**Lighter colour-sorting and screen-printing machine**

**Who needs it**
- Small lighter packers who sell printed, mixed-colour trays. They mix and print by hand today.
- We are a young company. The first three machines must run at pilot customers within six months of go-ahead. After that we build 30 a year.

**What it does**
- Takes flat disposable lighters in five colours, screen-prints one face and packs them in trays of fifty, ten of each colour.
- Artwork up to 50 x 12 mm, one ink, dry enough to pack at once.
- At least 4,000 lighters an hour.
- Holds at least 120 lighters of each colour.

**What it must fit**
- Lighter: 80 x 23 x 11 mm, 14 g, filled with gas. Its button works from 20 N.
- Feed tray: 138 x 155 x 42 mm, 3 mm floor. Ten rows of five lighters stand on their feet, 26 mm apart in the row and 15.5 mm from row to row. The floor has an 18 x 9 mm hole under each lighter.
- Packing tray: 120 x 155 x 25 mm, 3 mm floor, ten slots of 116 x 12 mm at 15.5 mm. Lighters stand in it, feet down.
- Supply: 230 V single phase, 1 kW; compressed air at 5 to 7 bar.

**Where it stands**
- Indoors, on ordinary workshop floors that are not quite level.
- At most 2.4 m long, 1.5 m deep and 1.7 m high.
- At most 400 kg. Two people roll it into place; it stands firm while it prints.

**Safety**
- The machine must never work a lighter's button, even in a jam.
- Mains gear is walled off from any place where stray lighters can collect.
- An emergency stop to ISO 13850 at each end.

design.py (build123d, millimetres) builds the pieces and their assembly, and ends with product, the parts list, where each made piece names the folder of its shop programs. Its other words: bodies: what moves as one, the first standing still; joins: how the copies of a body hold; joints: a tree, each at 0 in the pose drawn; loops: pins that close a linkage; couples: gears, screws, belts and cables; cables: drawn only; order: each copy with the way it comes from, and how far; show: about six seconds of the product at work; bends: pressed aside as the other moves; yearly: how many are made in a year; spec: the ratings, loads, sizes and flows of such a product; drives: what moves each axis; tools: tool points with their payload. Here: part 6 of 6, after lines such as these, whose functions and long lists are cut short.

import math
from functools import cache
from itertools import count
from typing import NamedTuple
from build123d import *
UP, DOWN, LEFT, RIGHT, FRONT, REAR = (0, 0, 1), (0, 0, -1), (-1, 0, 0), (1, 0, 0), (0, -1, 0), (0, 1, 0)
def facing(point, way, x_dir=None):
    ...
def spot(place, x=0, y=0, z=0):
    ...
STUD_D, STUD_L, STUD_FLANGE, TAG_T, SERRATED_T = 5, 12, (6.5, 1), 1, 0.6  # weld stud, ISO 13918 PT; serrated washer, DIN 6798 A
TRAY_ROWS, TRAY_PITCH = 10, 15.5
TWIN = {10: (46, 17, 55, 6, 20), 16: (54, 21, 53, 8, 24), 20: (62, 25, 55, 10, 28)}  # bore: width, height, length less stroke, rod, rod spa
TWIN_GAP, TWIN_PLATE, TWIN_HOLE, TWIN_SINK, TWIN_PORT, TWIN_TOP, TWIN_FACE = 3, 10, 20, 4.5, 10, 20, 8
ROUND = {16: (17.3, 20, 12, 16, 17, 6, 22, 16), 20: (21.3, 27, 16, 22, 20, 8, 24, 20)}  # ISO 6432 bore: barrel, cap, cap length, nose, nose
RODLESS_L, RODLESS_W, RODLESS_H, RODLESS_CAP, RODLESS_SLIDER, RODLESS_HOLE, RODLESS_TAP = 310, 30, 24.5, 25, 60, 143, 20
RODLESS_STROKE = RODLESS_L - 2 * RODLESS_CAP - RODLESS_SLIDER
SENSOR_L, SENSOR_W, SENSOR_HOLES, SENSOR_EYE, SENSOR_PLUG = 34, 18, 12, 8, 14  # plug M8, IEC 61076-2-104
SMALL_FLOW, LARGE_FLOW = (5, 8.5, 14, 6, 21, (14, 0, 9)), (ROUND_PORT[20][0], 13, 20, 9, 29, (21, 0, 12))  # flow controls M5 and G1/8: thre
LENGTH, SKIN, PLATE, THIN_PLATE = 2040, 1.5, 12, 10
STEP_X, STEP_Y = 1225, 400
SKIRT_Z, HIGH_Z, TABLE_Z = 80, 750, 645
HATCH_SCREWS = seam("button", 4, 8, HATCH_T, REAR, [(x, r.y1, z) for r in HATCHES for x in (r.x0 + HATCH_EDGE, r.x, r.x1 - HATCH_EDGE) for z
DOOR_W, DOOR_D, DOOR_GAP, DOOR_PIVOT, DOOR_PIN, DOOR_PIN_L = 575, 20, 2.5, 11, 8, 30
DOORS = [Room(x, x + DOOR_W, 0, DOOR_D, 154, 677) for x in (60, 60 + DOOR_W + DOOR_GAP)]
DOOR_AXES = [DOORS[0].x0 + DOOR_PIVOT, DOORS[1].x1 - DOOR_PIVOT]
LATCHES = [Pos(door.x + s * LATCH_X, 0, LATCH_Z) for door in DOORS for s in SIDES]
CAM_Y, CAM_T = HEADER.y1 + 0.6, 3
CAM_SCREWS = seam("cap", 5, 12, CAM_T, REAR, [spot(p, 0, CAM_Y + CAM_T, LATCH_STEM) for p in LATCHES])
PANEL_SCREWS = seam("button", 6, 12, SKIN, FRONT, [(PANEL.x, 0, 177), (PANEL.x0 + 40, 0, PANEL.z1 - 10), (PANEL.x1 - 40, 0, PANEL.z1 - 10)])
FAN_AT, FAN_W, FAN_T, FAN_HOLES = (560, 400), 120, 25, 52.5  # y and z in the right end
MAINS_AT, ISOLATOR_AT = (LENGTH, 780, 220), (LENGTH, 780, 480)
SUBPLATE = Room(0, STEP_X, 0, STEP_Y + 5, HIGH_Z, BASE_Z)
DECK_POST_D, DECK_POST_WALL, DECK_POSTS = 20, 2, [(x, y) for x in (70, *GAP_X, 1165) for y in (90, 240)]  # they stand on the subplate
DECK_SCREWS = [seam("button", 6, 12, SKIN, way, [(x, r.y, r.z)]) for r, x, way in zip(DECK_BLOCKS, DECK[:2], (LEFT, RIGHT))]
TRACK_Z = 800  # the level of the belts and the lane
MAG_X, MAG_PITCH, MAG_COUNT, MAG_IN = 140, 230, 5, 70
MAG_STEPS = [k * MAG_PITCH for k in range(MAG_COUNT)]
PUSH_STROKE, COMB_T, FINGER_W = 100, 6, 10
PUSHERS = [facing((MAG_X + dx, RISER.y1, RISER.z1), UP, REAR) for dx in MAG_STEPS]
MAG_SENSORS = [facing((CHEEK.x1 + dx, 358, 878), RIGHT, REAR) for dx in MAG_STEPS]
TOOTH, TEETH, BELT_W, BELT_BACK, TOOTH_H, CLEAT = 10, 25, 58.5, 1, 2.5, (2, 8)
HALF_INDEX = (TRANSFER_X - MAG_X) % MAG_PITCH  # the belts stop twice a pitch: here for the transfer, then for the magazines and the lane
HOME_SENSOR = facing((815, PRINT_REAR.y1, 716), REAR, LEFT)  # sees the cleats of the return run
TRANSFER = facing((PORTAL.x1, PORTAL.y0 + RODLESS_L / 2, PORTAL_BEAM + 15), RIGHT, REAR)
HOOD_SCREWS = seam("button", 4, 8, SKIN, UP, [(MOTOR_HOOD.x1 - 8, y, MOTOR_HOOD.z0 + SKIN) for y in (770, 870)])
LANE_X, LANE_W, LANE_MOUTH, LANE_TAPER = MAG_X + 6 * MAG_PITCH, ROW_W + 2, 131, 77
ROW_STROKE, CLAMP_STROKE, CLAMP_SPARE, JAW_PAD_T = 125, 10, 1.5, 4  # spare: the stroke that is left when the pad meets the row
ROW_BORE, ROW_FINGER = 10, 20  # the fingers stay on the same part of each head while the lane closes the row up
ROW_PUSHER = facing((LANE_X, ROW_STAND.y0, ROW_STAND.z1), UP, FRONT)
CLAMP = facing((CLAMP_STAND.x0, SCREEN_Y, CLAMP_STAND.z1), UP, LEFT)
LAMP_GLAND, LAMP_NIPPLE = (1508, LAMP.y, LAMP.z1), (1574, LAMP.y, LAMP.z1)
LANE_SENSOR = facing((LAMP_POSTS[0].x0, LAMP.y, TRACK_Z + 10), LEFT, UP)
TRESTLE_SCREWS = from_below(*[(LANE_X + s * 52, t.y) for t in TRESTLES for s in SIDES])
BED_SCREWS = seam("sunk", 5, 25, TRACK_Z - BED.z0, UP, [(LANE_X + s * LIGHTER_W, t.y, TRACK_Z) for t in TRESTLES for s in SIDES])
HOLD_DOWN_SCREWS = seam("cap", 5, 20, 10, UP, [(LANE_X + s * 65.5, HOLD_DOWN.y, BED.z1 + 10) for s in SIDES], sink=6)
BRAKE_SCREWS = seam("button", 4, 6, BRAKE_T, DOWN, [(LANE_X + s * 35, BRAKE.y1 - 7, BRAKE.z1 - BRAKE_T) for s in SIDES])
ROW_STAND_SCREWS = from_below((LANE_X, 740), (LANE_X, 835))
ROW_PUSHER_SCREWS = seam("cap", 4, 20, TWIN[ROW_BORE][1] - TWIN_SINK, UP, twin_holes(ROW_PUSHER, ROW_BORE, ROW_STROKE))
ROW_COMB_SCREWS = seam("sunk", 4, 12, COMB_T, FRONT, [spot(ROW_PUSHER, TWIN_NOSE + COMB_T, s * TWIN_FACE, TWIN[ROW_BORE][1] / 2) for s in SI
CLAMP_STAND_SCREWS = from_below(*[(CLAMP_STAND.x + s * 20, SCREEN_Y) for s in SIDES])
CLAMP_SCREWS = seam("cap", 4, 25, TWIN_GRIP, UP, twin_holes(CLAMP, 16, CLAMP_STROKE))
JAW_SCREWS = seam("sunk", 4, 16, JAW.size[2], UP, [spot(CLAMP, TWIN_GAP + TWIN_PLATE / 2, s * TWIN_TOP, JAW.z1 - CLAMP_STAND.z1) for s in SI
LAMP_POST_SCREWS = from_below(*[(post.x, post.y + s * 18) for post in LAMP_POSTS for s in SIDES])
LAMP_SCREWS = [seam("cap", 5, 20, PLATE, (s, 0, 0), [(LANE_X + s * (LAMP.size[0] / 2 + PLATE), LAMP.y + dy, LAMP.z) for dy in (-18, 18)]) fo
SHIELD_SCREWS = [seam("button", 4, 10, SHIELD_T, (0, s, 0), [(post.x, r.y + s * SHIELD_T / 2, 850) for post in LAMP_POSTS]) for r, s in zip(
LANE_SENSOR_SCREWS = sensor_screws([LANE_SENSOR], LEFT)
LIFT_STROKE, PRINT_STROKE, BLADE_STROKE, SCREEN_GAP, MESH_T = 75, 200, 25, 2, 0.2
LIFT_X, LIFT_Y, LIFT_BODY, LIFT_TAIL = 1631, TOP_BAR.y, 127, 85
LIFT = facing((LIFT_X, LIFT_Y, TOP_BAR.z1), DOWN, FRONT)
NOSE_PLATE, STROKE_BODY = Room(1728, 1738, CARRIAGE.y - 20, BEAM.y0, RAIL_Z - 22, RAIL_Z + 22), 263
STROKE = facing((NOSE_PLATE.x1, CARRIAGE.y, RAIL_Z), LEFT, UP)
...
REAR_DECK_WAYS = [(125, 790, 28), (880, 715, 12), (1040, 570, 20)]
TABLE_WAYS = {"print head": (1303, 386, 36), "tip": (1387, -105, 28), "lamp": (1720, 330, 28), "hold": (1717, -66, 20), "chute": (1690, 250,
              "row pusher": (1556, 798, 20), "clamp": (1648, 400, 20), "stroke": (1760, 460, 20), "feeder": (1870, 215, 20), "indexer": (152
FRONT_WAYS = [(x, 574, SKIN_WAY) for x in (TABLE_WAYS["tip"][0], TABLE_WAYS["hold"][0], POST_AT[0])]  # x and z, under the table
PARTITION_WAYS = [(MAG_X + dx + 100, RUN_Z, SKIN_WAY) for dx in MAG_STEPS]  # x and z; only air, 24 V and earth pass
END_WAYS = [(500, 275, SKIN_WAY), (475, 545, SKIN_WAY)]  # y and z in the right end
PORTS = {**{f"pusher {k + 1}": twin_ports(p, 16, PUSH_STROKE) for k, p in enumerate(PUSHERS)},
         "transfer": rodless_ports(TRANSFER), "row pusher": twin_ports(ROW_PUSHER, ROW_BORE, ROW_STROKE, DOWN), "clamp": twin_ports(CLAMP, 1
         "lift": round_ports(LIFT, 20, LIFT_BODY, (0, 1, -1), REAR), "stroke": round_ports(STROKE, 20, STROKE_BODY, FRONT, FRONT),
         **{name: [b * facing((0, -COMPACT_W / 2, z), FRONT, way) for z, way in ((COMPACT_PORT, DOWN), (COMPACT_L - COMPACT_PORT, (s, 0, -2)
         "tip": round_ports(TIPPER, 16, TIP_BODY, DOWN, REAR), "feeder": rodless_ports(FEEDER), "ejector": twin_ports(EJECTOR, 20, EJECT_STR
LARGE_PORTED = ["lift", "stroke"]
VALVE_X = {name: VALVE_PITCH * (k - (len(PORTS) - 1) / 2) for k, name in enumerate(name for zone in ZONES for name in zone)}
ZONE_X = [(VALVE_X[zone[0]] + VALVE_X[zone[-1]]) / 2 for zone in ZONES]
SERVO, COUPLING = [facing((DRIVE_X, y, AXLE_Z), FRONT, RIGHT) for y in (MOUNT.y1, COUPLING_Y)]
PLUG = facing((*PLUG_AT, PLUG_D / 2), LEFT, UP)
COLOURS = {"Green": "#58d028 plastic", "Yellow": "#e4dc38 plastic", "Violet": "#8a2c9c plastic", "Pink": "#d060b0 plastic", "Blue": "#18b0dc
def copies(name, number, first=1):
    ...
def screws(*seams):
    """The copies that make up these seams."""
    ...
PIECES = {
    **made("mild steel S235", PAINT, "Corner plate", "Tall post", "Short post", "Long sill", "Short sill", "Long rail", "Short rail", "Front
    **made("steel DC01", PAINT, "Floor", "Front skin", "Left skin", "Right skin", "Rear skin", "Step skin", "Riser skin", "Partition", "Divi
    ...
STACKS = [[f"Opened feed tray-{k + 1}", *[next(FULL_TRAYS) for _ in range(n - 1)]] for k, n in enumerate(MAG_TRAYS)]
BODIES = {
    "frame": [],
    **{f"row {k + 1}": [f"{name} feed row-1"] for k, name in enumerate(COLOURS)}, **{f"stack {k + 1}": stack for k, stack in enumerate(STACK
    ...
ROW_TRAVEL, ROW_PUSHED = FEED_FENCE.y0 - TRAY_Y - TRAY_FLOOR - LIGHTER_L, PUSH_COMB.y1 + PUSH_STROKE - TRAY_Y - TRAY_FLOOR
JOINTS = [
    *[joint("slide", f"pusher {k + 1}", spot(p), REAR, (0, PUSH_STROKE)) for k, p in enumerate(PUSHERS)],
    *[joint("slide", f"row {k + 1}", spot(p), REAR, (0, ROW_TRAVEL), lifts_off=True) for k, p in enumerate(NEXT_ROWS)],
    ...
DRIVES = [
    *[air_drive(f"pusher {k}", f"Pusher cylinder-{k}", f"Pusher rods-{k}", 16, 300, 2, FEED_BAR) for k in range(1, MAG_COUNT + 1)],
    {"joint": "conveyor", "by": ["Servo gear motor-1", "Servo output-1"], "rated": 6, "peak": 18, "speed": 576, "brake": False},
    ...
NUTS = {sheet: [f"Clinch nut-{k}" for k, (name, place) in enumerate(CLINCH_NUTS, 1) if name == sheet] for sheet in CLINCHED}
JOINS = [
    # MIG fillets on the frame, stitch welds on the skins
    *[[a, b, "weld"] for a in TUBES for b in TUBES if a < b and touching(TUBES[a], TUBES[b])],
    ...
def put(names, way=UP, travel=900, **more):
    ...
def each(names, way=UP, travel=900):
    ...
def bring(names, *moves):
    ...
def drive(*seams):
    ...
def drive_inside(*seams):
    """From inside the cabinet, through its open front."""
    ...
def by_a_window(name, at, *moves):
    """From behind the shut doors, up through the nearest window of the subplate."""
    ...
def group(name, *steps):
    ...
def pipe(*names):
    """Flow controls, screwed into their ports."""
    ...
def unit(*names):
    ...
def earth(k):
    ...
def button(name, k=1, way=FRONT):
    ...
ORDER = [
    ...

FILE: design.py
    *put(copies("Trestle", 2)), *drive_inside(TRESTLE_SCREWS), *put("Lane bed-1"), *drive(BED_SCREWS), *each(copies("Pink lighter row", 6)), *put("Pink feed row-2"),
    *group("hold-down", unit("Hold-down-1"), put("Lane brake-1", DOWN, 30), drive(BRAKE_SCREWS)), *put("@hold-down"), *drive(HOLD_DOWN_SCREWS),
    *group("row unit", unit("Row stand-1"), put(("Row cylinder-1", "Row rods-1")), drive(ROW_PUSHER_SCREWS), put("Row comb-1", FRONT, 40), drive(ROW_COMB_SCREWS), pipe("row pusher")), *put("@row unit"), *drive_inside(ROW_STAND_SCREWS),
    *group("clamp unit", unit("Clamp stand-1"), put(("Clamp cylinder-1", "Clamp rods-1")), drive(CLAMP_SCREWS), put("Clamp jaw-1"), drive(JAW_SCREWS), put("Jaw pad-1", LEFT, 20), pipe("clamp")), *put("@clamp unit"), *drive_inside(CLAMP_STAND_SCREWS),
    *group("lamp", unit("Curing lamp-1", *copies("Lamp fitting", 2)), put("Lamp post-1", LEFT, 40), put("Lamp post-2", RIGHT, 40), drive(*LAMP_SCREWS), put("Sensor-7", LEFT, 40), drive(LANE_SENSOR_SCREWS),
           put("Lamp shield-1", FRONT, 30), put("Lamp shield-2", REAR, 30), drive(*SHIELD_SCREWS)), *put("@lamp"), *drive_inside(LAMP_POST_SCREWS),
    # print head
    *group("lift guide", unit("Upright-1"), put(copies("Housed ball bush", 2), FRONT, 60), drive(BUSH_SCREWS)), *put("@lift guide"), *drive_inside(UPRIGHT_SCREWS),
    *group("squeegee unit", unit("Blade cylinder-1", "Blade yoke-1"), put("Squeegee holder-1", DOWN, 60), drive(HOLDER_SCREWS), put("Squeegee rubber-1", DOWN, 60), drive(RUBBER_SCREWS), pipe("squeegee")),
    *group("flood unit", unit("Blade cylinder-2", "Blade yoke-2"), put("Flood bracket-1", DOWN, 80), drive(BRACKET_SCREWS), put("Flood blade-1", LEFT, 30), drive(FLOOD_SCREWS), pipe("flood blade")),
    *group("blades", unit("Head plate-1"), put("@squeegee unit", DOWN, 200), put("@flood unit", DOWN, 200), drive(BLADE_SCREWS)),
    *group("screen", unit("Screen frame-1"), put("Screen mesh-1", DOWN, 30), put("Screen bar-1", UP, 40), drive(KNOBS)),
    *group("print head", unit("Top bar-1"), put(("Lift cylinder-1", "Lift rod-1"), UP, 80), pipe("lift"), put("Rod nut-1", DOWN, 40), put("Lift post-1", DOWN, 40), put(copies("Lift shaft", 2), DOWN, 60), drive(COLUMN_SCREWS),
           group("beam", unit("Beam-1"), put(("Profile rail-1", *copies("Rail runner", 2)), FRONT, 40), put(screws(RAIL_SCREWS)[2:], FRONT, 30),
                 put(screws(RAIL_SCREWS)[:2], FRONT, 30, aside={runner: [80, 0, 0] for runner in copies("Rail runner", 2)}), put("Carriage-1", FRONT, 40), drive(CARRIAGE_SCREWS),
                 group("stroke unit", unit("Stroke cylinder-1", "Stroke rod-1"), put("Nose plate-1", LEFT, 280), put("Nose nut-1", LEFT, 280), put("Rod nut-2", LEFT, 40), pipe("stroke")), put("@stroke unit", RIGHT, 400), drive(NOSE_PLATE_SCREWS),
                 put("@screen", DOWN, 100), drive(SCREEN_BAR_SCREWS), put("@blades"), drive(HEAD_PLATE_SCREWS)),
           put("@beam", FRONT, 200), drive(BEAM_SCREWS)),
    *put("@print head"), *drive_inside(LIFT_POST_SCREWS),
    # trays and gantry
    *put("Packing tray-1"), *put(copies("Violet lighter row", TRAY_ROWS)),
    *group("pocket", unit("Pocket base-1"), put("Pocket lid-1", FRONT, 40), drive(LID_SCREWS)),
    *group("tipper", unit("Tip cylinder-1", "Tip rod-1"), put("Rod eye nut-1", TIP_WAY, 40), put("Rod eye-1", TIP_WAY, 40), pipe("tip")),
    *group("drop slot", unit("Drop guide-1"), put("Pocket shell-1", FRONT, 80), put("Drop bar-1", FRONT, 80), drive(SHELL_SCREWS)),

    *group("gantry", unit("Gantry top-1"), put("Cylinder lug-1", DOWN, 60), drive(LUG_SCREWS), put("Pivot sleeve-1", LEFT, 30), put("@tipper", LEFT, 80), put("Pivot screw-1", LEFT, 50), put("@pocket", RIGHT, 300), put("Crank screw-1", LEFT, 40),
           put("Gantry right side-1", RIGHT, 60), put("Gantry foot-1", RIGHT, 60), drive(FOOT_TIE_SCREWS), put("Gantry left side-1", LEFT, 60), drive(GANTRY_TOP_SCREWS),
           put("Pocket bush-1", LEFT, 40), put("Pocket bush-2", RIGHT, 40), put("Trunnion screw-1", LEFT, 70), put("Trunnion screw-2", RIGHT, 70), put("Cross plate-1", REAR, 200), put("@drop slot", DOWN, 200), drive(*CROSS_SCREWS, *DROP_SCREWS)),
    *put("@gantry"), *drive(GANTRY_SCREWS, GANTRY_FOOT_SCREWS),
    *put(("Ejector cylinder-1", "Ejector rods-1")), *drive(EJECTOR_SCREWS), *pipe("ejector"), *put("Eject pad-1"), *drive(EJECT_PAD_SCREWS), *put("Tray stop-1"), *put("Tray sensor-1"), *drive(STOP_SCREWS, STOP_SENSOR_SCREWS),
    *put(("Rodless cylinder-2", "Rodless slider-2")), *drive(FEEDER_SCREWS), *pipe("feeder"), *put("Tray slide-1"), *put("Slide link-1"), *drive(LINK_SCREWS, SLIDE_SCREWS), *put("Feeder cover-1"), *drive(COVER_SCREWS),
    *group("chute", unit("Chute band-1"), each(("Left chute channel-1", "Right chute channel-1"), tuple(Plane(CHUTE).z_dir), 500), put("Front chute foot-1", FRONT, 60), put("Rear chute foot-1", REAR, 60),
           put("Sensor-8", REAR, 40), drive(CHUTE_SENSOR_SCREWS)), *put("@chute"), *drive(CHUTE_SCREWS),
    *group("hold unit", unit("Hold cylinder-1", "Hold rods-1"), put("Hold finger-1", UP, 30), drive(FINGER_SCREWS), put("Hold pad-1", REAR, 20), pipe("hold")), *put("Hold riser-1"), *put("@hold unit"), *drive(HOLD_SCREWS),
    # console
    *put("Post flange-1"), *drive(FLANGE_SCREWS), *put("Console post-1"), *put(screws(POST_SCREWS)[0], REAR, 20),
    *group("console", unit("Console shell-1"), put("Left console side-1", LEFT, 30), put("Right console side-1", RIGHT, 30), put("Post flange-2", DOWN, 60), drive(CONSOLE_SCREWS), put(copies("Console nut", 4), UP, 15),
           put(("Touch panel-1", "Touch glass-1"), tuple(Plane(PANEL_FACE).z_dir), 60), put(("Reset legend ring-1", "Stop legend ring-1"), FRONT, 20), button("Reset"), button("Stop"), button("Start"), put("Emergency legend ring-2", RIGHT, 20), button("Emergency", 2, RIGHT),
           group("console back", unit("Console back-1"), put(NUTS["Console back-1"][:2], DOWN, 20), put(NUTS["Console back-1"][2:], UP, 20)), put("@console back", REAR, 60), drive(*CONSOLE_BACK_SCREWS)), *put("@console"), *put(screws(POST_SCREWS)[1], REAR, 20),
    # doors, deck, panels, and the work
    *put([*copies("Tray crate", 2), "Small tray crate-1"], FRONT, 600), *put(copies("Door washer", 2), FRONT, 40),
    *[step for k in (1, 2) for step in group(f"door {k}", unit(f"Door-{k}"), earth(k)) + put(f"@door {k}", FRONT, 60)], *put(("Door pin-1", "Door pin-3"), DOWN, 150),
    *[step for k, x, door in zip((2, 4), DOOR_AXES, DOORS) for step in by_a_window(f"Door pin-{k}", (x, DOOR_PIVOT), (0, 0, -170), (door.x - x, 0, 0), (0, 90, 0))],
    *[step for k, p in enumerate(LATCHES, 1) for step in put((f"Latch housing-{k}", f"Latch spindle-{k}"), FRONT, 60)
      + by_a_window(f"Latch cam-{k}", spot(p, y=CAM_Y), (0, 60, 0)) + by_a_window(screws(CAM_SCREWS)[k - 1], spot(p, y=CAM_Y), (0, 60, 0))],
    *group("deck", unit("Deck top-1"), put(copies("Deck post", len(DECK_POSTS)), DOWN, 100), put("Deck skirt-1", DOWN, 100), put("Deck rib-1", DOWN, 100), earth(3)), *bring("@deck", (0, 0, 100), (0, -500, 0)), *drive(*DECK_SCREWS),
    *[step for k, (name, way) in enumerate((("Front panel", FRONT), ("Gear hatch", REAR), ("Valve hatch", REAR)), 5) for step in group(name, unit(f"{name}-1"), earth(k)) + put(f"@{name}", way, 500)], *drive(PANEL_SCREWS, HATCH_SCREWS),
    *put("Motor hood-1"), *drive(HOOD_SCREWS),
    *[step for name, stack in zip(COLOURS, STACKS) for step in group(f"{name} tray", unit(stack[0]), put(f"{name} feed row-1", REAR, 100)) + each((f"@{name} tray", *stack[1:]))],
]

# ---------------------------------------------------------------- Cables and hoses
BLACK, GREEN_YELLOW, BLUE, HOSE, WIRE = "black rubber", "#9ac020 rubber", "blue rubber", 4, 3
LANES, INPUTS, FREE = count(), count(), "free"


def cable(d, corners, finish=BLACK):
    """Corners are (x, y, z), or (x, y, z, body) off the frame; each becomes a bend, as wide as its neighbours allow. At a FREE corner the cable hangs slack."""
    points, bodies = [Vector(c[:3]) for c in corners], [c[3] if len(c) > 3 else "frame" for c in corners]
    runs = [b - a for a, b in zip(points, points[1:])]
    room = [run.length * (0.95 if k in (0, len(runs) - 1) else 0.48) for k, run in enumerate(runs)]
    backs = [0, *[min(a, b, 60) for a, b in zip(room, room[1:])], 0]
    through = [[bodies[k + end], [round(v, 1) for v in points[k + end] + run.normalized() * backs[k + end] * (1, -1)[end]], [round(v, 3) for v in run.normalized()]] for k, run in enumerate(runs) for end in (0, 1) if bodies[k + end] != FREE]
    return {"d": d, "finish": finish, "through": through}


def loom(trunk, *strands):
    """Strands (d, corners before the trunk, corners after it, finish) lie side by side along the trunk's corners."""
    points, side, across = [Vector(c[:3]) for c in trunk], Vector(1, 0.3, 0), []
    for k, point in enumerate(points):
        way = sum(((b - a).normalized() for a, b in zip(points[max(k - 1, 0):k + 1], points[max(k, 1):k + 2])), Vector()).normalized()
        side = (side - way * side.dot(way)).normalized()
        across.append((side, way.cross(side)))
    spread, turn = max(strand[0] for strand in strands) / 2 / math.sin(math.pi / max(len(strands), 2)), 2 * math.pi / len(strands)
    return [cable(d, [*before, *[(*(p + (u * math.cos(k * turn) + v * math.sin(k * turn)) * spread), *c[3:]) for p, (u, v), c in zip(points, across, trunk)], *after], *finish) for k, (d, before, after, *finish) in enumerate(strands)]


def lead(point, way, length=25, *body):
    """The last two corners of a cable that ends at point, coming from way."""
    return [(*(Vector(point) + Vector(way).normalized() * length), *body), (*point, *body)]


def terminal(name, way, dx=0, level=None):
    """The first two corners of a cable that leaves the top or bottom of a unit in the cabinet."""
    x, z, h = (ON_RAIL[name][0], DIN_Z, ON_RAIL[name][2]) if name in ON_RAIL else (*ON_PLATE[name][:2], ON_PLATE[name][3])
    between = RUN_Z if way == UP and z > 400 else 392
    return [(x + dx, GEAR_Y + 20, z + way[2] * h / 2), (x + dx, GEAR_Y + 20, level or between)]


def crossing():
    """The next free place where the runs pass between the cabinet's halves."""
    k = next(LANES)
    return [(STEP_X + 60, 600 + 6 * (k % 16), RUN_Z + 6 * (k // 16))]


def from_input(far=True):
    return terminal("PLC", UP, 7 * next(INPUTS) - 110) + (crossing() if far else [])


def air(name, body="frame", lengths=(25, 25), vias=((), ()), far=False):
    """A cylinder's two hoses, from its valve to its flow controls."""
    x, top = VALVE_X[name], UNITS["valve island"][2] / 2
    outlet = (LARGE_FLOW if name in LARGE_PORTED else SMALL_FLOW)[-1]
    return [(HOSE, [spot(ISLAND, x, top, out), (*spot(ISLAND, x, top, out)[:2], RUN_Z), *(crossing() if far else [])], [*via, *lead(spot(port, *outlet), Plane(port).x_dir, length, body)])
            for out, port, length, via in zip(VALVE_PORTS, PORTS[name], lengths, vias)]


def signal(*corners, far=True):
    return WIRE, from_input(far), corners


def up_through(way, top, *before):
    x, y, d = way
    return [*before, (x, y, RUN_Z), (x, y, top)]


def out_and_up(way, through, top):
    """Out through the front skin and up through the table's overhang."""
    x, z, d = through
    return [(x, 130, z), (x, 10, z), (way[0], way[1], z), (way[0], way[1], top)]


def twin_switch(place, size, length=18):
    return lead(spot(place, -TWIN_PORT - 12, TWIN[size][0] / 2 - 6, TWIN[size][1]), UP, length)


def round_switch(place, size, length, body):
    barrel, cap, cap_l = ROUND[size][:3]
    return lead(spot(place, barrel / 2 + 6, 0, cap_l + 24 - length), Plane(place).x_dir, 14, body)


def sensor_lead(place, length=20):
    return lead(spot(place, -SENSOR_L / 2 - SENSOR_PLUG, 0, SENSOR_W / 2), -Plane(place).x_dir, length)


def partition_way(k, dx=0, dz=0, y=230):
    """From the electrics into the crate bay, clear of the falling trays."""
    x, z, d = PARTITION_WAYS[k]
    return [(x + dx, 720, z + dz), (x + dx, y, z + dz)]


def end_way(k, dz=0):
    """From inside the cabinet out through its right end."""
    y, z, d = END_WAYS[k]
    return [(LENGTH - 150, y, z + dz), (LENGTH - 25, y, z + dz), (LENGTH + 35, y, z + dz)]


def magazine_cables(k):
    x, pusher, sensor = MAG_X + MAG_STEPS[k], SUBPLATE_WAYS[k], SUBPLATE_WAYS[MAG_COUNT + k]
    return [*loom([*partition_way(k), (*pusher[:2], RUN_Z + 60), (*pusher[:2], SUBPLATE.z1 + 4)], *air(f"pusher {k + 1}", lengths=(49, 49), far=True), signal((x - 46, 132, 819), *twin_switch(PUSHERS[k], 16, 16), far=False)),
            cable(WIRE, [*from_input(False), *partition_way(k, 5, 5, sensor[1]), (*sensor[:2], 830), (sensor[0], 300, 870), *sensor_lead(MAG_SENSORS[k], 28)])]


def wire(d, first, first_way, second, second_way, dx=(0, 0), finish="grey rubber"):
    return cable(d, terminal(first, first_way, dx[0]) + terminal(second, second_way, dx[1])[::-1], finish)


def earth_wire(k, body, way, *vias):
    """From an earth terminal to the tag on a stud, which it meets from way."""
    tag = Vector(spot(EARTH_STUDS[k], z=STUD_FLANGE[1] + SERRATED_T + TAG_T + 1.5)) + Vector(way) * 5
    return cable(WIRE, [*terminal("terminals", UP, 10 * k - 45), *vias, *lead(tuple(tag), way, 30, body)], GREEN_YELLOW)


W, HEAD_Y = TABLE_WAYS, TABLE_WAYS["print head"][1]
HEAD_TRUNK = [(1303, HEAD_Y, RUN_Z), (1303, HEAD_Y, 680), (1262, HEAD_Y, 800), (1236, HEAD_Y + 5, 1000, FREE)]
LAMP_TRUNK = [*up_through(W["lamp"], 860), (1735, 290, 1000), (1770, 240, 1108), (1700, 250, 1100), (1650, 270, 1082)]
POST_TRUNK = out_and_up(POST_AT, FRONT_WAYS[2], CONSOLE.z0 + 6)
LIFT_TRUNK = [(x - 5, *rest) for x, *rest in HEAD_TRUNK] + [(1420, 440, 1138, "lift"), (1510, 490, 1128, "lift")]
BLADE_TRUNK = [(x + 7, *rest) for x, *rest in HEAD_TRUNK] + [(1395, 408, 1092, "stroke")]
STROKE_TRUNK = [*up_through(W["stroke"], 710), (1900, 450, 750), (1900, 450, 870, "lift"), (1770, 450, 900, "lift")]  # its bow opens as the head lifts
TIP_TRUNK = [*out_and_up((W["tip"][0], W["tip"][1] + 5), (FRONT_WAYS[0][0] + 5, *FRONT_WAYS[0][1:]), 700), (1378, -103, 770), (1398, -108, 860)]
# Supply: 230 V single phase, 10 A, by the gland, main switch, breaker and filter. Its earth goes to the terminals, and from there to the cabinet, both doors, the deck, the table, the front panel and both hatches.
#   230 V behind the contactor, which the safety relay drops: servo drive (2.8 A, 8.4 A peak) and lamp driver (48 V, 4.2 A).
#   24 V, 6.5 A from the rail supply by the terminals: PLC 0.5 A, touch panel 0.3 A, safety relay and contactor 0.4 A, fan 0.2 A, valves 1.8 A, sensors 0.5 A, and by the contactor's third pole the stepper driver, 1.5 A.
# Servo motor and its encoder: servo drive, two cables through the rear deck; the PLC's first pulse output sets it. Indexer: stepper driver, second pulse output.
# Sixteen cylinders: a valve each on the island, one multi-core cable from the PLC's outputs; the two reed switches of each share a four-core cable to the PLC's inputs.
# Both emergency stops and the stop button are in series on the safety relay's two channels. It opens the servo's two safe-torque-off inputs, drops the contactor, vents the air and tells the PLC.
#   The reset button closes it again, and only if the contactor's mirror contact shows that it has dropped; the air then comes back slowly.
# Air: service unit, then to the valve island both directly and by the four regulators; two hoses to each cylinder, a flow control in each port; it exhausts at the island.
# Lamp: lamp driver, enabled by the PLC; its cooling air comes from the island's supply by a throttle and the white hose.
CABLES = [
    *[c for k in range(MAG_COUNT) for c in magazine_cables(k)],
    *loom(up_through(REAR_DECK_WAYS[2], 840), *air("transfer", lengths=(90, 90), vias=([(1040, 562, 885)], [(1040, 578, 885)]), far=True), signal((1040, 585, 895), *lead(spot(TRANSFER, 100, RODLESS_W / 2 + 3, 15), UP, 30), far=False)),
    *loom(up_through(W["row pusher"], 690), *air("row pusher", lengths=(50, 50)), signal((1575, 770, 780), (1575, 745, 848), *twin_switch(ROW_PUSHER, ROW_BORE))),
    *loom(up_through(W["clamp"], 690), *air("clamp", lengths=(40, 40)), signal((1705, 415, 740), *lead(spot(CLAMP, -TWIN[16][2] - CLAMP_STROKE, TWIN[16][0] / 2 - 6, TWIN[16][1] - 1.5), RIGHT, 25))),
    *loom(LIFT_TRUNK, *air("lift", "lift", (50, 40)), signal((1560, 515, 1100, "lift"), *round_switch(LIFT, 20, LIFT_BODY, "lift"))),
    *loom(BLADE_TRUNK,
          *air("squeegee", "stroke", (85, 30), ((), [(1424, 412, 1050, "stroke")])), signal((1415, 425, 1040, "stroke"), *lead(spot(BLADES[0], 18, 0, 20), LEFT, 14, "stroke")),
          *air("flood blade", "stroke", (85, 30), ((), [(1508, 412, 1060, "stroke")])), signal((1522, 425, 1055, "stroke"), *lead(spot(BLADES[1], -18, 0, 20), RIGHT, 14, "stroke"))),
    *loom(STROKE_TRUNK, *air("stroke", "lift", (35, 35), ((), [(1820, 460, 962, "lift")])), signal((1800, 470, 985, "lift"), *round_switch(STROKE, 20, STROKE_BODY, "lift"))),
    *loom(TIP_TRUNK, *air("tip", "tip barrel", (85, 20)), signal(*round_switch(TIPPER, 16, TIP_BODY, "tip barrel"))),
    *loom([*out_and_up((W["tip"][0], W["tip"][1] - 5), (FRONT_WAYS[0][0] - 5, *FRONT_WAYS[0][1:]), 700), (1375, -165, 690), (1345, -220, 662)], *air("ejector", lengths=(45, 45)), signal((1395, -255, 688), *twin_switch(EJECTOR, 20))),
    cable(WIRE, [*from_input(), (FRONT_WAYS[0][0], 130, 567), (FRONT_WAYS[0][0], -50, 567), (*W["tray stop"][:2], 600), (*W["tray stop"][:2], 672), *lead(spot(STOP_SENSOR, 0, SENSOR_W / 2 + SENSOR_PLUG, SENSOR_W / 2), LEFT, 20)]),
    *loom(out_and_up(W["hold"], FRONT_WAYS[1], 690), *air("hold", lengths=(32, 32), vias=([(1724, -50, 722)], [(1730, -62, 720)])), signal((1722, -45, 706), *lead(spot(HOLD, -TWIN_PORT - 12, 6 - TWIN[16][0] / 2, TWIN[16][1]), UP, 20))),
    cable(WIRE, [*from_input(), *up_through(W["chute"], 738), *sensor_lead(CHUTE_SENSOR, 24)]),
    cable(WIRE, [*from_input(), *up_through(W["lane"], 700), *sensor_lead(LANE_SENSOR)]),
    cable(WIRE, [*from_input(False), *up_through(REAR_DECK_WAYS[1], 670), *sensor_lead(HOME_SENSOR, 34)]),
    *loom([*up_through(W["feeder"], 635), (*W["feeder"][:2], 656)], *air("feeder", lengths=(80, 80)), signal(*lead(spot(FEEDER, 100, RODLESS_W / 2 + 3, 15), FRONT, 25))),
    *loom([*up_through(W["indexer"], 630), (*W["indexer"][:2], 666)], (5, terminal("stepper driver", UP, -40, 370) + [(190, 760, 370), (190, 700, RUN_Z)] + crossing(), [(LANE_X + 3, INDEX_BODY.y1 + 44, 666)]), signal((LANE_X - 3, INDEX_BODY.y1 + 44, 666))),
    *loom([(400, 780, 420), *up_through(REAR_DECK_WAYS[0], 700)], *[(d, lead((ON_PLATE["servo drive"][0], GEAR_Y + ON_PLATE["servo drive"][4], z), REAR, 70)[::-1], lead(spot(SERVO, 42, 0, y), RIGHT, 40)) for d, z, y in ((7, 250, -100), (6, 320, -150))]),
    *loom(LAMP_TRUNK, (8, terminal("lamp driver", UP, 80) + [(620, 690, 400), (900, 680, RUN_Z)] + crossing(), lead(spot(Pos(*LAMP_GLAND), z=20), UP, 80)),
          (LAMP_HOSE, lead(spot(THROTTLE, *THROTTLE_FLOW[-1]), RIGHT, 60)[::-1] + [(1575, 400, 285)], lead(spot(Pos(*LAMP_NIPPLE), z=20), UP, 65), "white rubber")),
    *[cable(d, [(*trunk[0][:2], TABLE_Z + 3), *trunk]) for d, trunk in ((20, LAMP_TRUNK[1:]), (11, LIFT_TRUNK[1:]), (14, BLADE_TRUNK[1:]), (11, TIP_TRUNK[3:]))],  # spiral wraps
    *loom(POST_TRUNK, (HOSE, terminal("safety relay", UP, 9) + crossing(), [(CONSOLE.x + 11, -62, 1060), *lead(spot(EMERGENCY_STOPS[1], z=-CONSOLE_T - 46), LEFT, 30)]),
          (6, terminal("PLC", UP, 112) + crossing(), [(CONSOLE.x, -66, 1070), *lead(spot(PANEL_FACE, 0, -20, -34), Plane(PANEL_FACE).z_dir * -1, 22)]),
          *[(HOSE, start + crossing(), [*via, *lead(spot(b, z=-CONSOLE_T - 46), REAR, length)]) for b, start, via, length in zip(
              BUTTONS, (terminal("safety relay", UP, -5), terminal("safety relay", UP, 5), terminal("PLC", UP, 103)), ([(CONSOLE.x - 5, -85, 1040)], [], [(CONSOLE.x + 5, -85, 1040)]), (30, 15, 30))]),
    # the mains cord, and the runs in the cabinet
    cable(9, [*lead(spot(facing(MAINS_AT, RIGHT), z=26), RIGHT, 40)[::-1], (LENGTH + 66, 850, 5), (LENGTH + 20, 950, 5), (1860, 950, 5), *lead(spot(PLUG), RIGHT, 70)]),
    cable(9, [spot(facing(MAINS_AT, RIGHT), z=26), (1930, *MAINS_AT[1:]), *lead(spot(facing(ISOLATOR_AT, RIGHT), 0, 0, -SKIN - 46), LEFT, 62)]),
    cable(8, [*lead((LENGTH - 30, ISOLATOR_AT[1], ISOLATOR_AT[2] + 22), UP, 58)[::-1], (1900, 720, RUN_Z + 12), (1000, 720, RUN_Z + 12), *terminal("breaker", UP, 0, RUN_Z + 12)[::-1]]),
    wire(6, "breaker", DOWN, "filter", UP, (0, 30)), wire(6, "filter", UP, "contactor", DOWN, (-30, 14)), wire(6, "filter", UP, "supply", DOWN, (20, -12)),
    wire(6, "contactor", DOWN, "servo drive", UP, (0, 0)), wire(6, "contactor", DOWN, "lamp driver", UP, (-14, 50)), wire(5, "supply", UP, "terminals", UP, (0, 60), "red rubber"),
    wire(4, "terminals", DOWN, "PLC", DOWN, (60, -100)), wire(4, "terminals", DOWN, "safety relay", DOWN, (45, -5)), wire(4, "terminals", UP, "contactor", UP, (45, 0)), wire(4, "contactor", DOWN, "stepper driver", UP, (7, 0)),
    wire(4, "safety relay", DOWN, "contactor", DOWN, (5, -6)), wire(4, "safety relay", DOWN, "servo drive", UP, (0, 14), "yellow rubber"), wire(3, "safety relay", UP, "PLC", UP, (0, 90)),
    wire(5, "PLC", DOWN, "servo drive", UP, (100, -14)), wire(4, "PLC", DOWN, "stepper driver", UP, (-80, 30)), wire(3, "PLC", DOWN, "lamp driver", UP, (20, -50)),
    cable(8, [*terminal("PLC", DOWN, 60), (640, 700, 392), *lead(spot(ISLAND, UNITS["valve island"][1] / 2, 0, 20), REAR, 270)]),
    cable(5, [*terminal("safety relay", DOWN, 9), (760, 710, 385), (1400, 710, 300), *end_way(0, 7), spot(AIR_UNIT, UNITS["air unit"][1] / 2, 27, 35)]),
    cable(HOSE, [*terminal("safety relay", UP, -9), *partition_way(0, 0, -7, 213), *lead(spot(EMERGENCY_STOPS[0], z=-SKIN - 46), RIGHT, 120)]),
    cable(WIRE, [*terminal("terminals", UP, 30), *crossing(), (1940, 600, RUN_Z), *lead((LENGTH - 14, FAN_AT[0], FAN_AT[1] + FAN_W / 2), UP, 40)]),
    cable(HOSE, [*terminal("terminals", DOWN, -60), (330, 700, 392), (1100, 700, 392), *lead(spot(EARTH_SEAT, 0, 6, 4), (0, 1, 2), 50)], GREEN_YELLOW),
    cable(HOSE, [*terminal("terminals", UP, -60), (330, 730, RUN_Z + 20), (800, 730, RUN_Z + 20), *terminal("breaker", UP, -12, RUN_Z + 20)[::-1]], GREEN_YELLOW),
    earth_wire(0, "door 1", DOWN, *partition_way(0, -7, 0, 150), (150, 110, 400, FREE)), earth_wire(1, "door 2", DOWN, *partition_way(4, -7, 0, 150), (1150, 110, 400, FREE)),
    earth_wire(2, "frame", LEFT, *partition_way(1, -7, 0, 165)), earth_wire(3, "frame", LEFT, (320, 680, RUN_Z), (1780, 690, 540), (1860, 745, 600)),
    earth_wire(4, "frame", UP, *crossing(), (1343, 150, 500)), earth_wire(5, "frame", UP, (260, 760, RUN_Z)), earth_wire(6, "frame", UP, *crossing(), (1375, 800, RUN_Z)),
    cable(9, [*lead(spot(ISLAND, ZONE_X[-1], -55, 18), DOWN, 72)[::-1], *end_way(0, -2), spot(AIR_UNIT, UNITS["air unit"][1] / 2, 13, 35)], BLUE),
    cable(9, [spot(AIR_UNIT, AIR_PITCH, 65, 26), spot(REGULATORS, AIR_PITCH, -55, 26)], BLUE),
    *loom([(1500, 330, 300), *end_way(1)], *[(6, lead(spot(ISLAND, feed, -55, 18), DOWN, 45)[::-1], lead(spot(REGULATORS, x, 55, 26), UP, 50), BLUE) for feed, x in zip(ZONE_X, REGULATOR_X)]),
]

product = {
    "name": "Lighter colour-sorting and screen-printing machine",
    "yearly": 30,
    "pieces": PIECES,
    "bodies": BODIES,
    "joins": JOINS,
    "joints": JOINTS,
    "loops": [{"between": ["tip", "pocket"], "at": list(spot(TIP_PIN)), "axis": list(RIGHT)}],
    "couples": [{"follows": f"{name.lower()} idler", "drive": "conveyor", "between": [f"Idler pulley-{k}", f"Drive pulley-{k}"], "belt": f"{name} belt-1"} for k, name in ((1, "Feed"), (2, "Print"))],
    "bends": [["Screen mesh-1", "Squeegee rubber-1"]],
    "drives": DRIVES,
    "tools": [{"on": "Squeegee holder-1", "at": [RUBBER.x, RUBBER.y, RUBBER.z0], "payload_kg": 0.1}, {"on": "Pocket base-1", "at": [LANE_X, SLOT_Y, TRACK_Z - 7], "payload_kg": 0.07}],
    "cables": CABLES,
    "order": ORDER,
    "show": [
        {"move": {"conveyor": 360 * HALF_INDEX / (TOOTH * TEETH), "lift": LIFT_STROKE, "tip": TIP_STROKE, "indexer": -INDEX_STROKE, "hold": CLAMP_STROKE}, "seconds": 1.2},
        {"move": {"transfer": RODLESS_STROKE, "feeder": RODLESS_STROKE}, "seconds": 0.7},
        {"move": {"transfer": 0, "feeder": 0}, "seconds": 0.7},
        {"move": {"conveyor": 360 * MAG_PITCH / (TOOTH * TEETH), "hold": 0}, "seconds": 0.3},
        {"move": {"row pusher": ROW_STROKE}, "seconds": 1.05},
        {"move": {"clamp": CLAMP_STROKE, "lift": 0, "tip": 0}, "seconds": 0.45},
        {"move": {"squeegee": BLADE_STROKE - SQUEEGEE_SPARE}, "seconds": 0.2},
        {"move": {"stroke": PRINT_STROKE, "row pusher": 0, "indexer": 0, **{f"{name} {k}": travel for name, travel in (("pusher", PUSH_STROKE), ("row", ROW_PUSHED)) for k in range(1, MAG_COUNT + 1)}}, "seconds": 1.2},
        {"move": {"squeegee": 0, "flood blade": BLADE_STROKE, "lift": LIFT_STROKE, "clamp": 0, "ejector": EJECT_STROKE}, "seconds": 0.8},
        {"move": {"stroke": 0, "ejector": 0}, "seconds": 0.8},
        {"move": {"flood blade": 0, "lift": 0}, "seconds": 0.4},
    ],
    "spec": {"grams": 302000, "volts": 230, "watts": 1000},
}
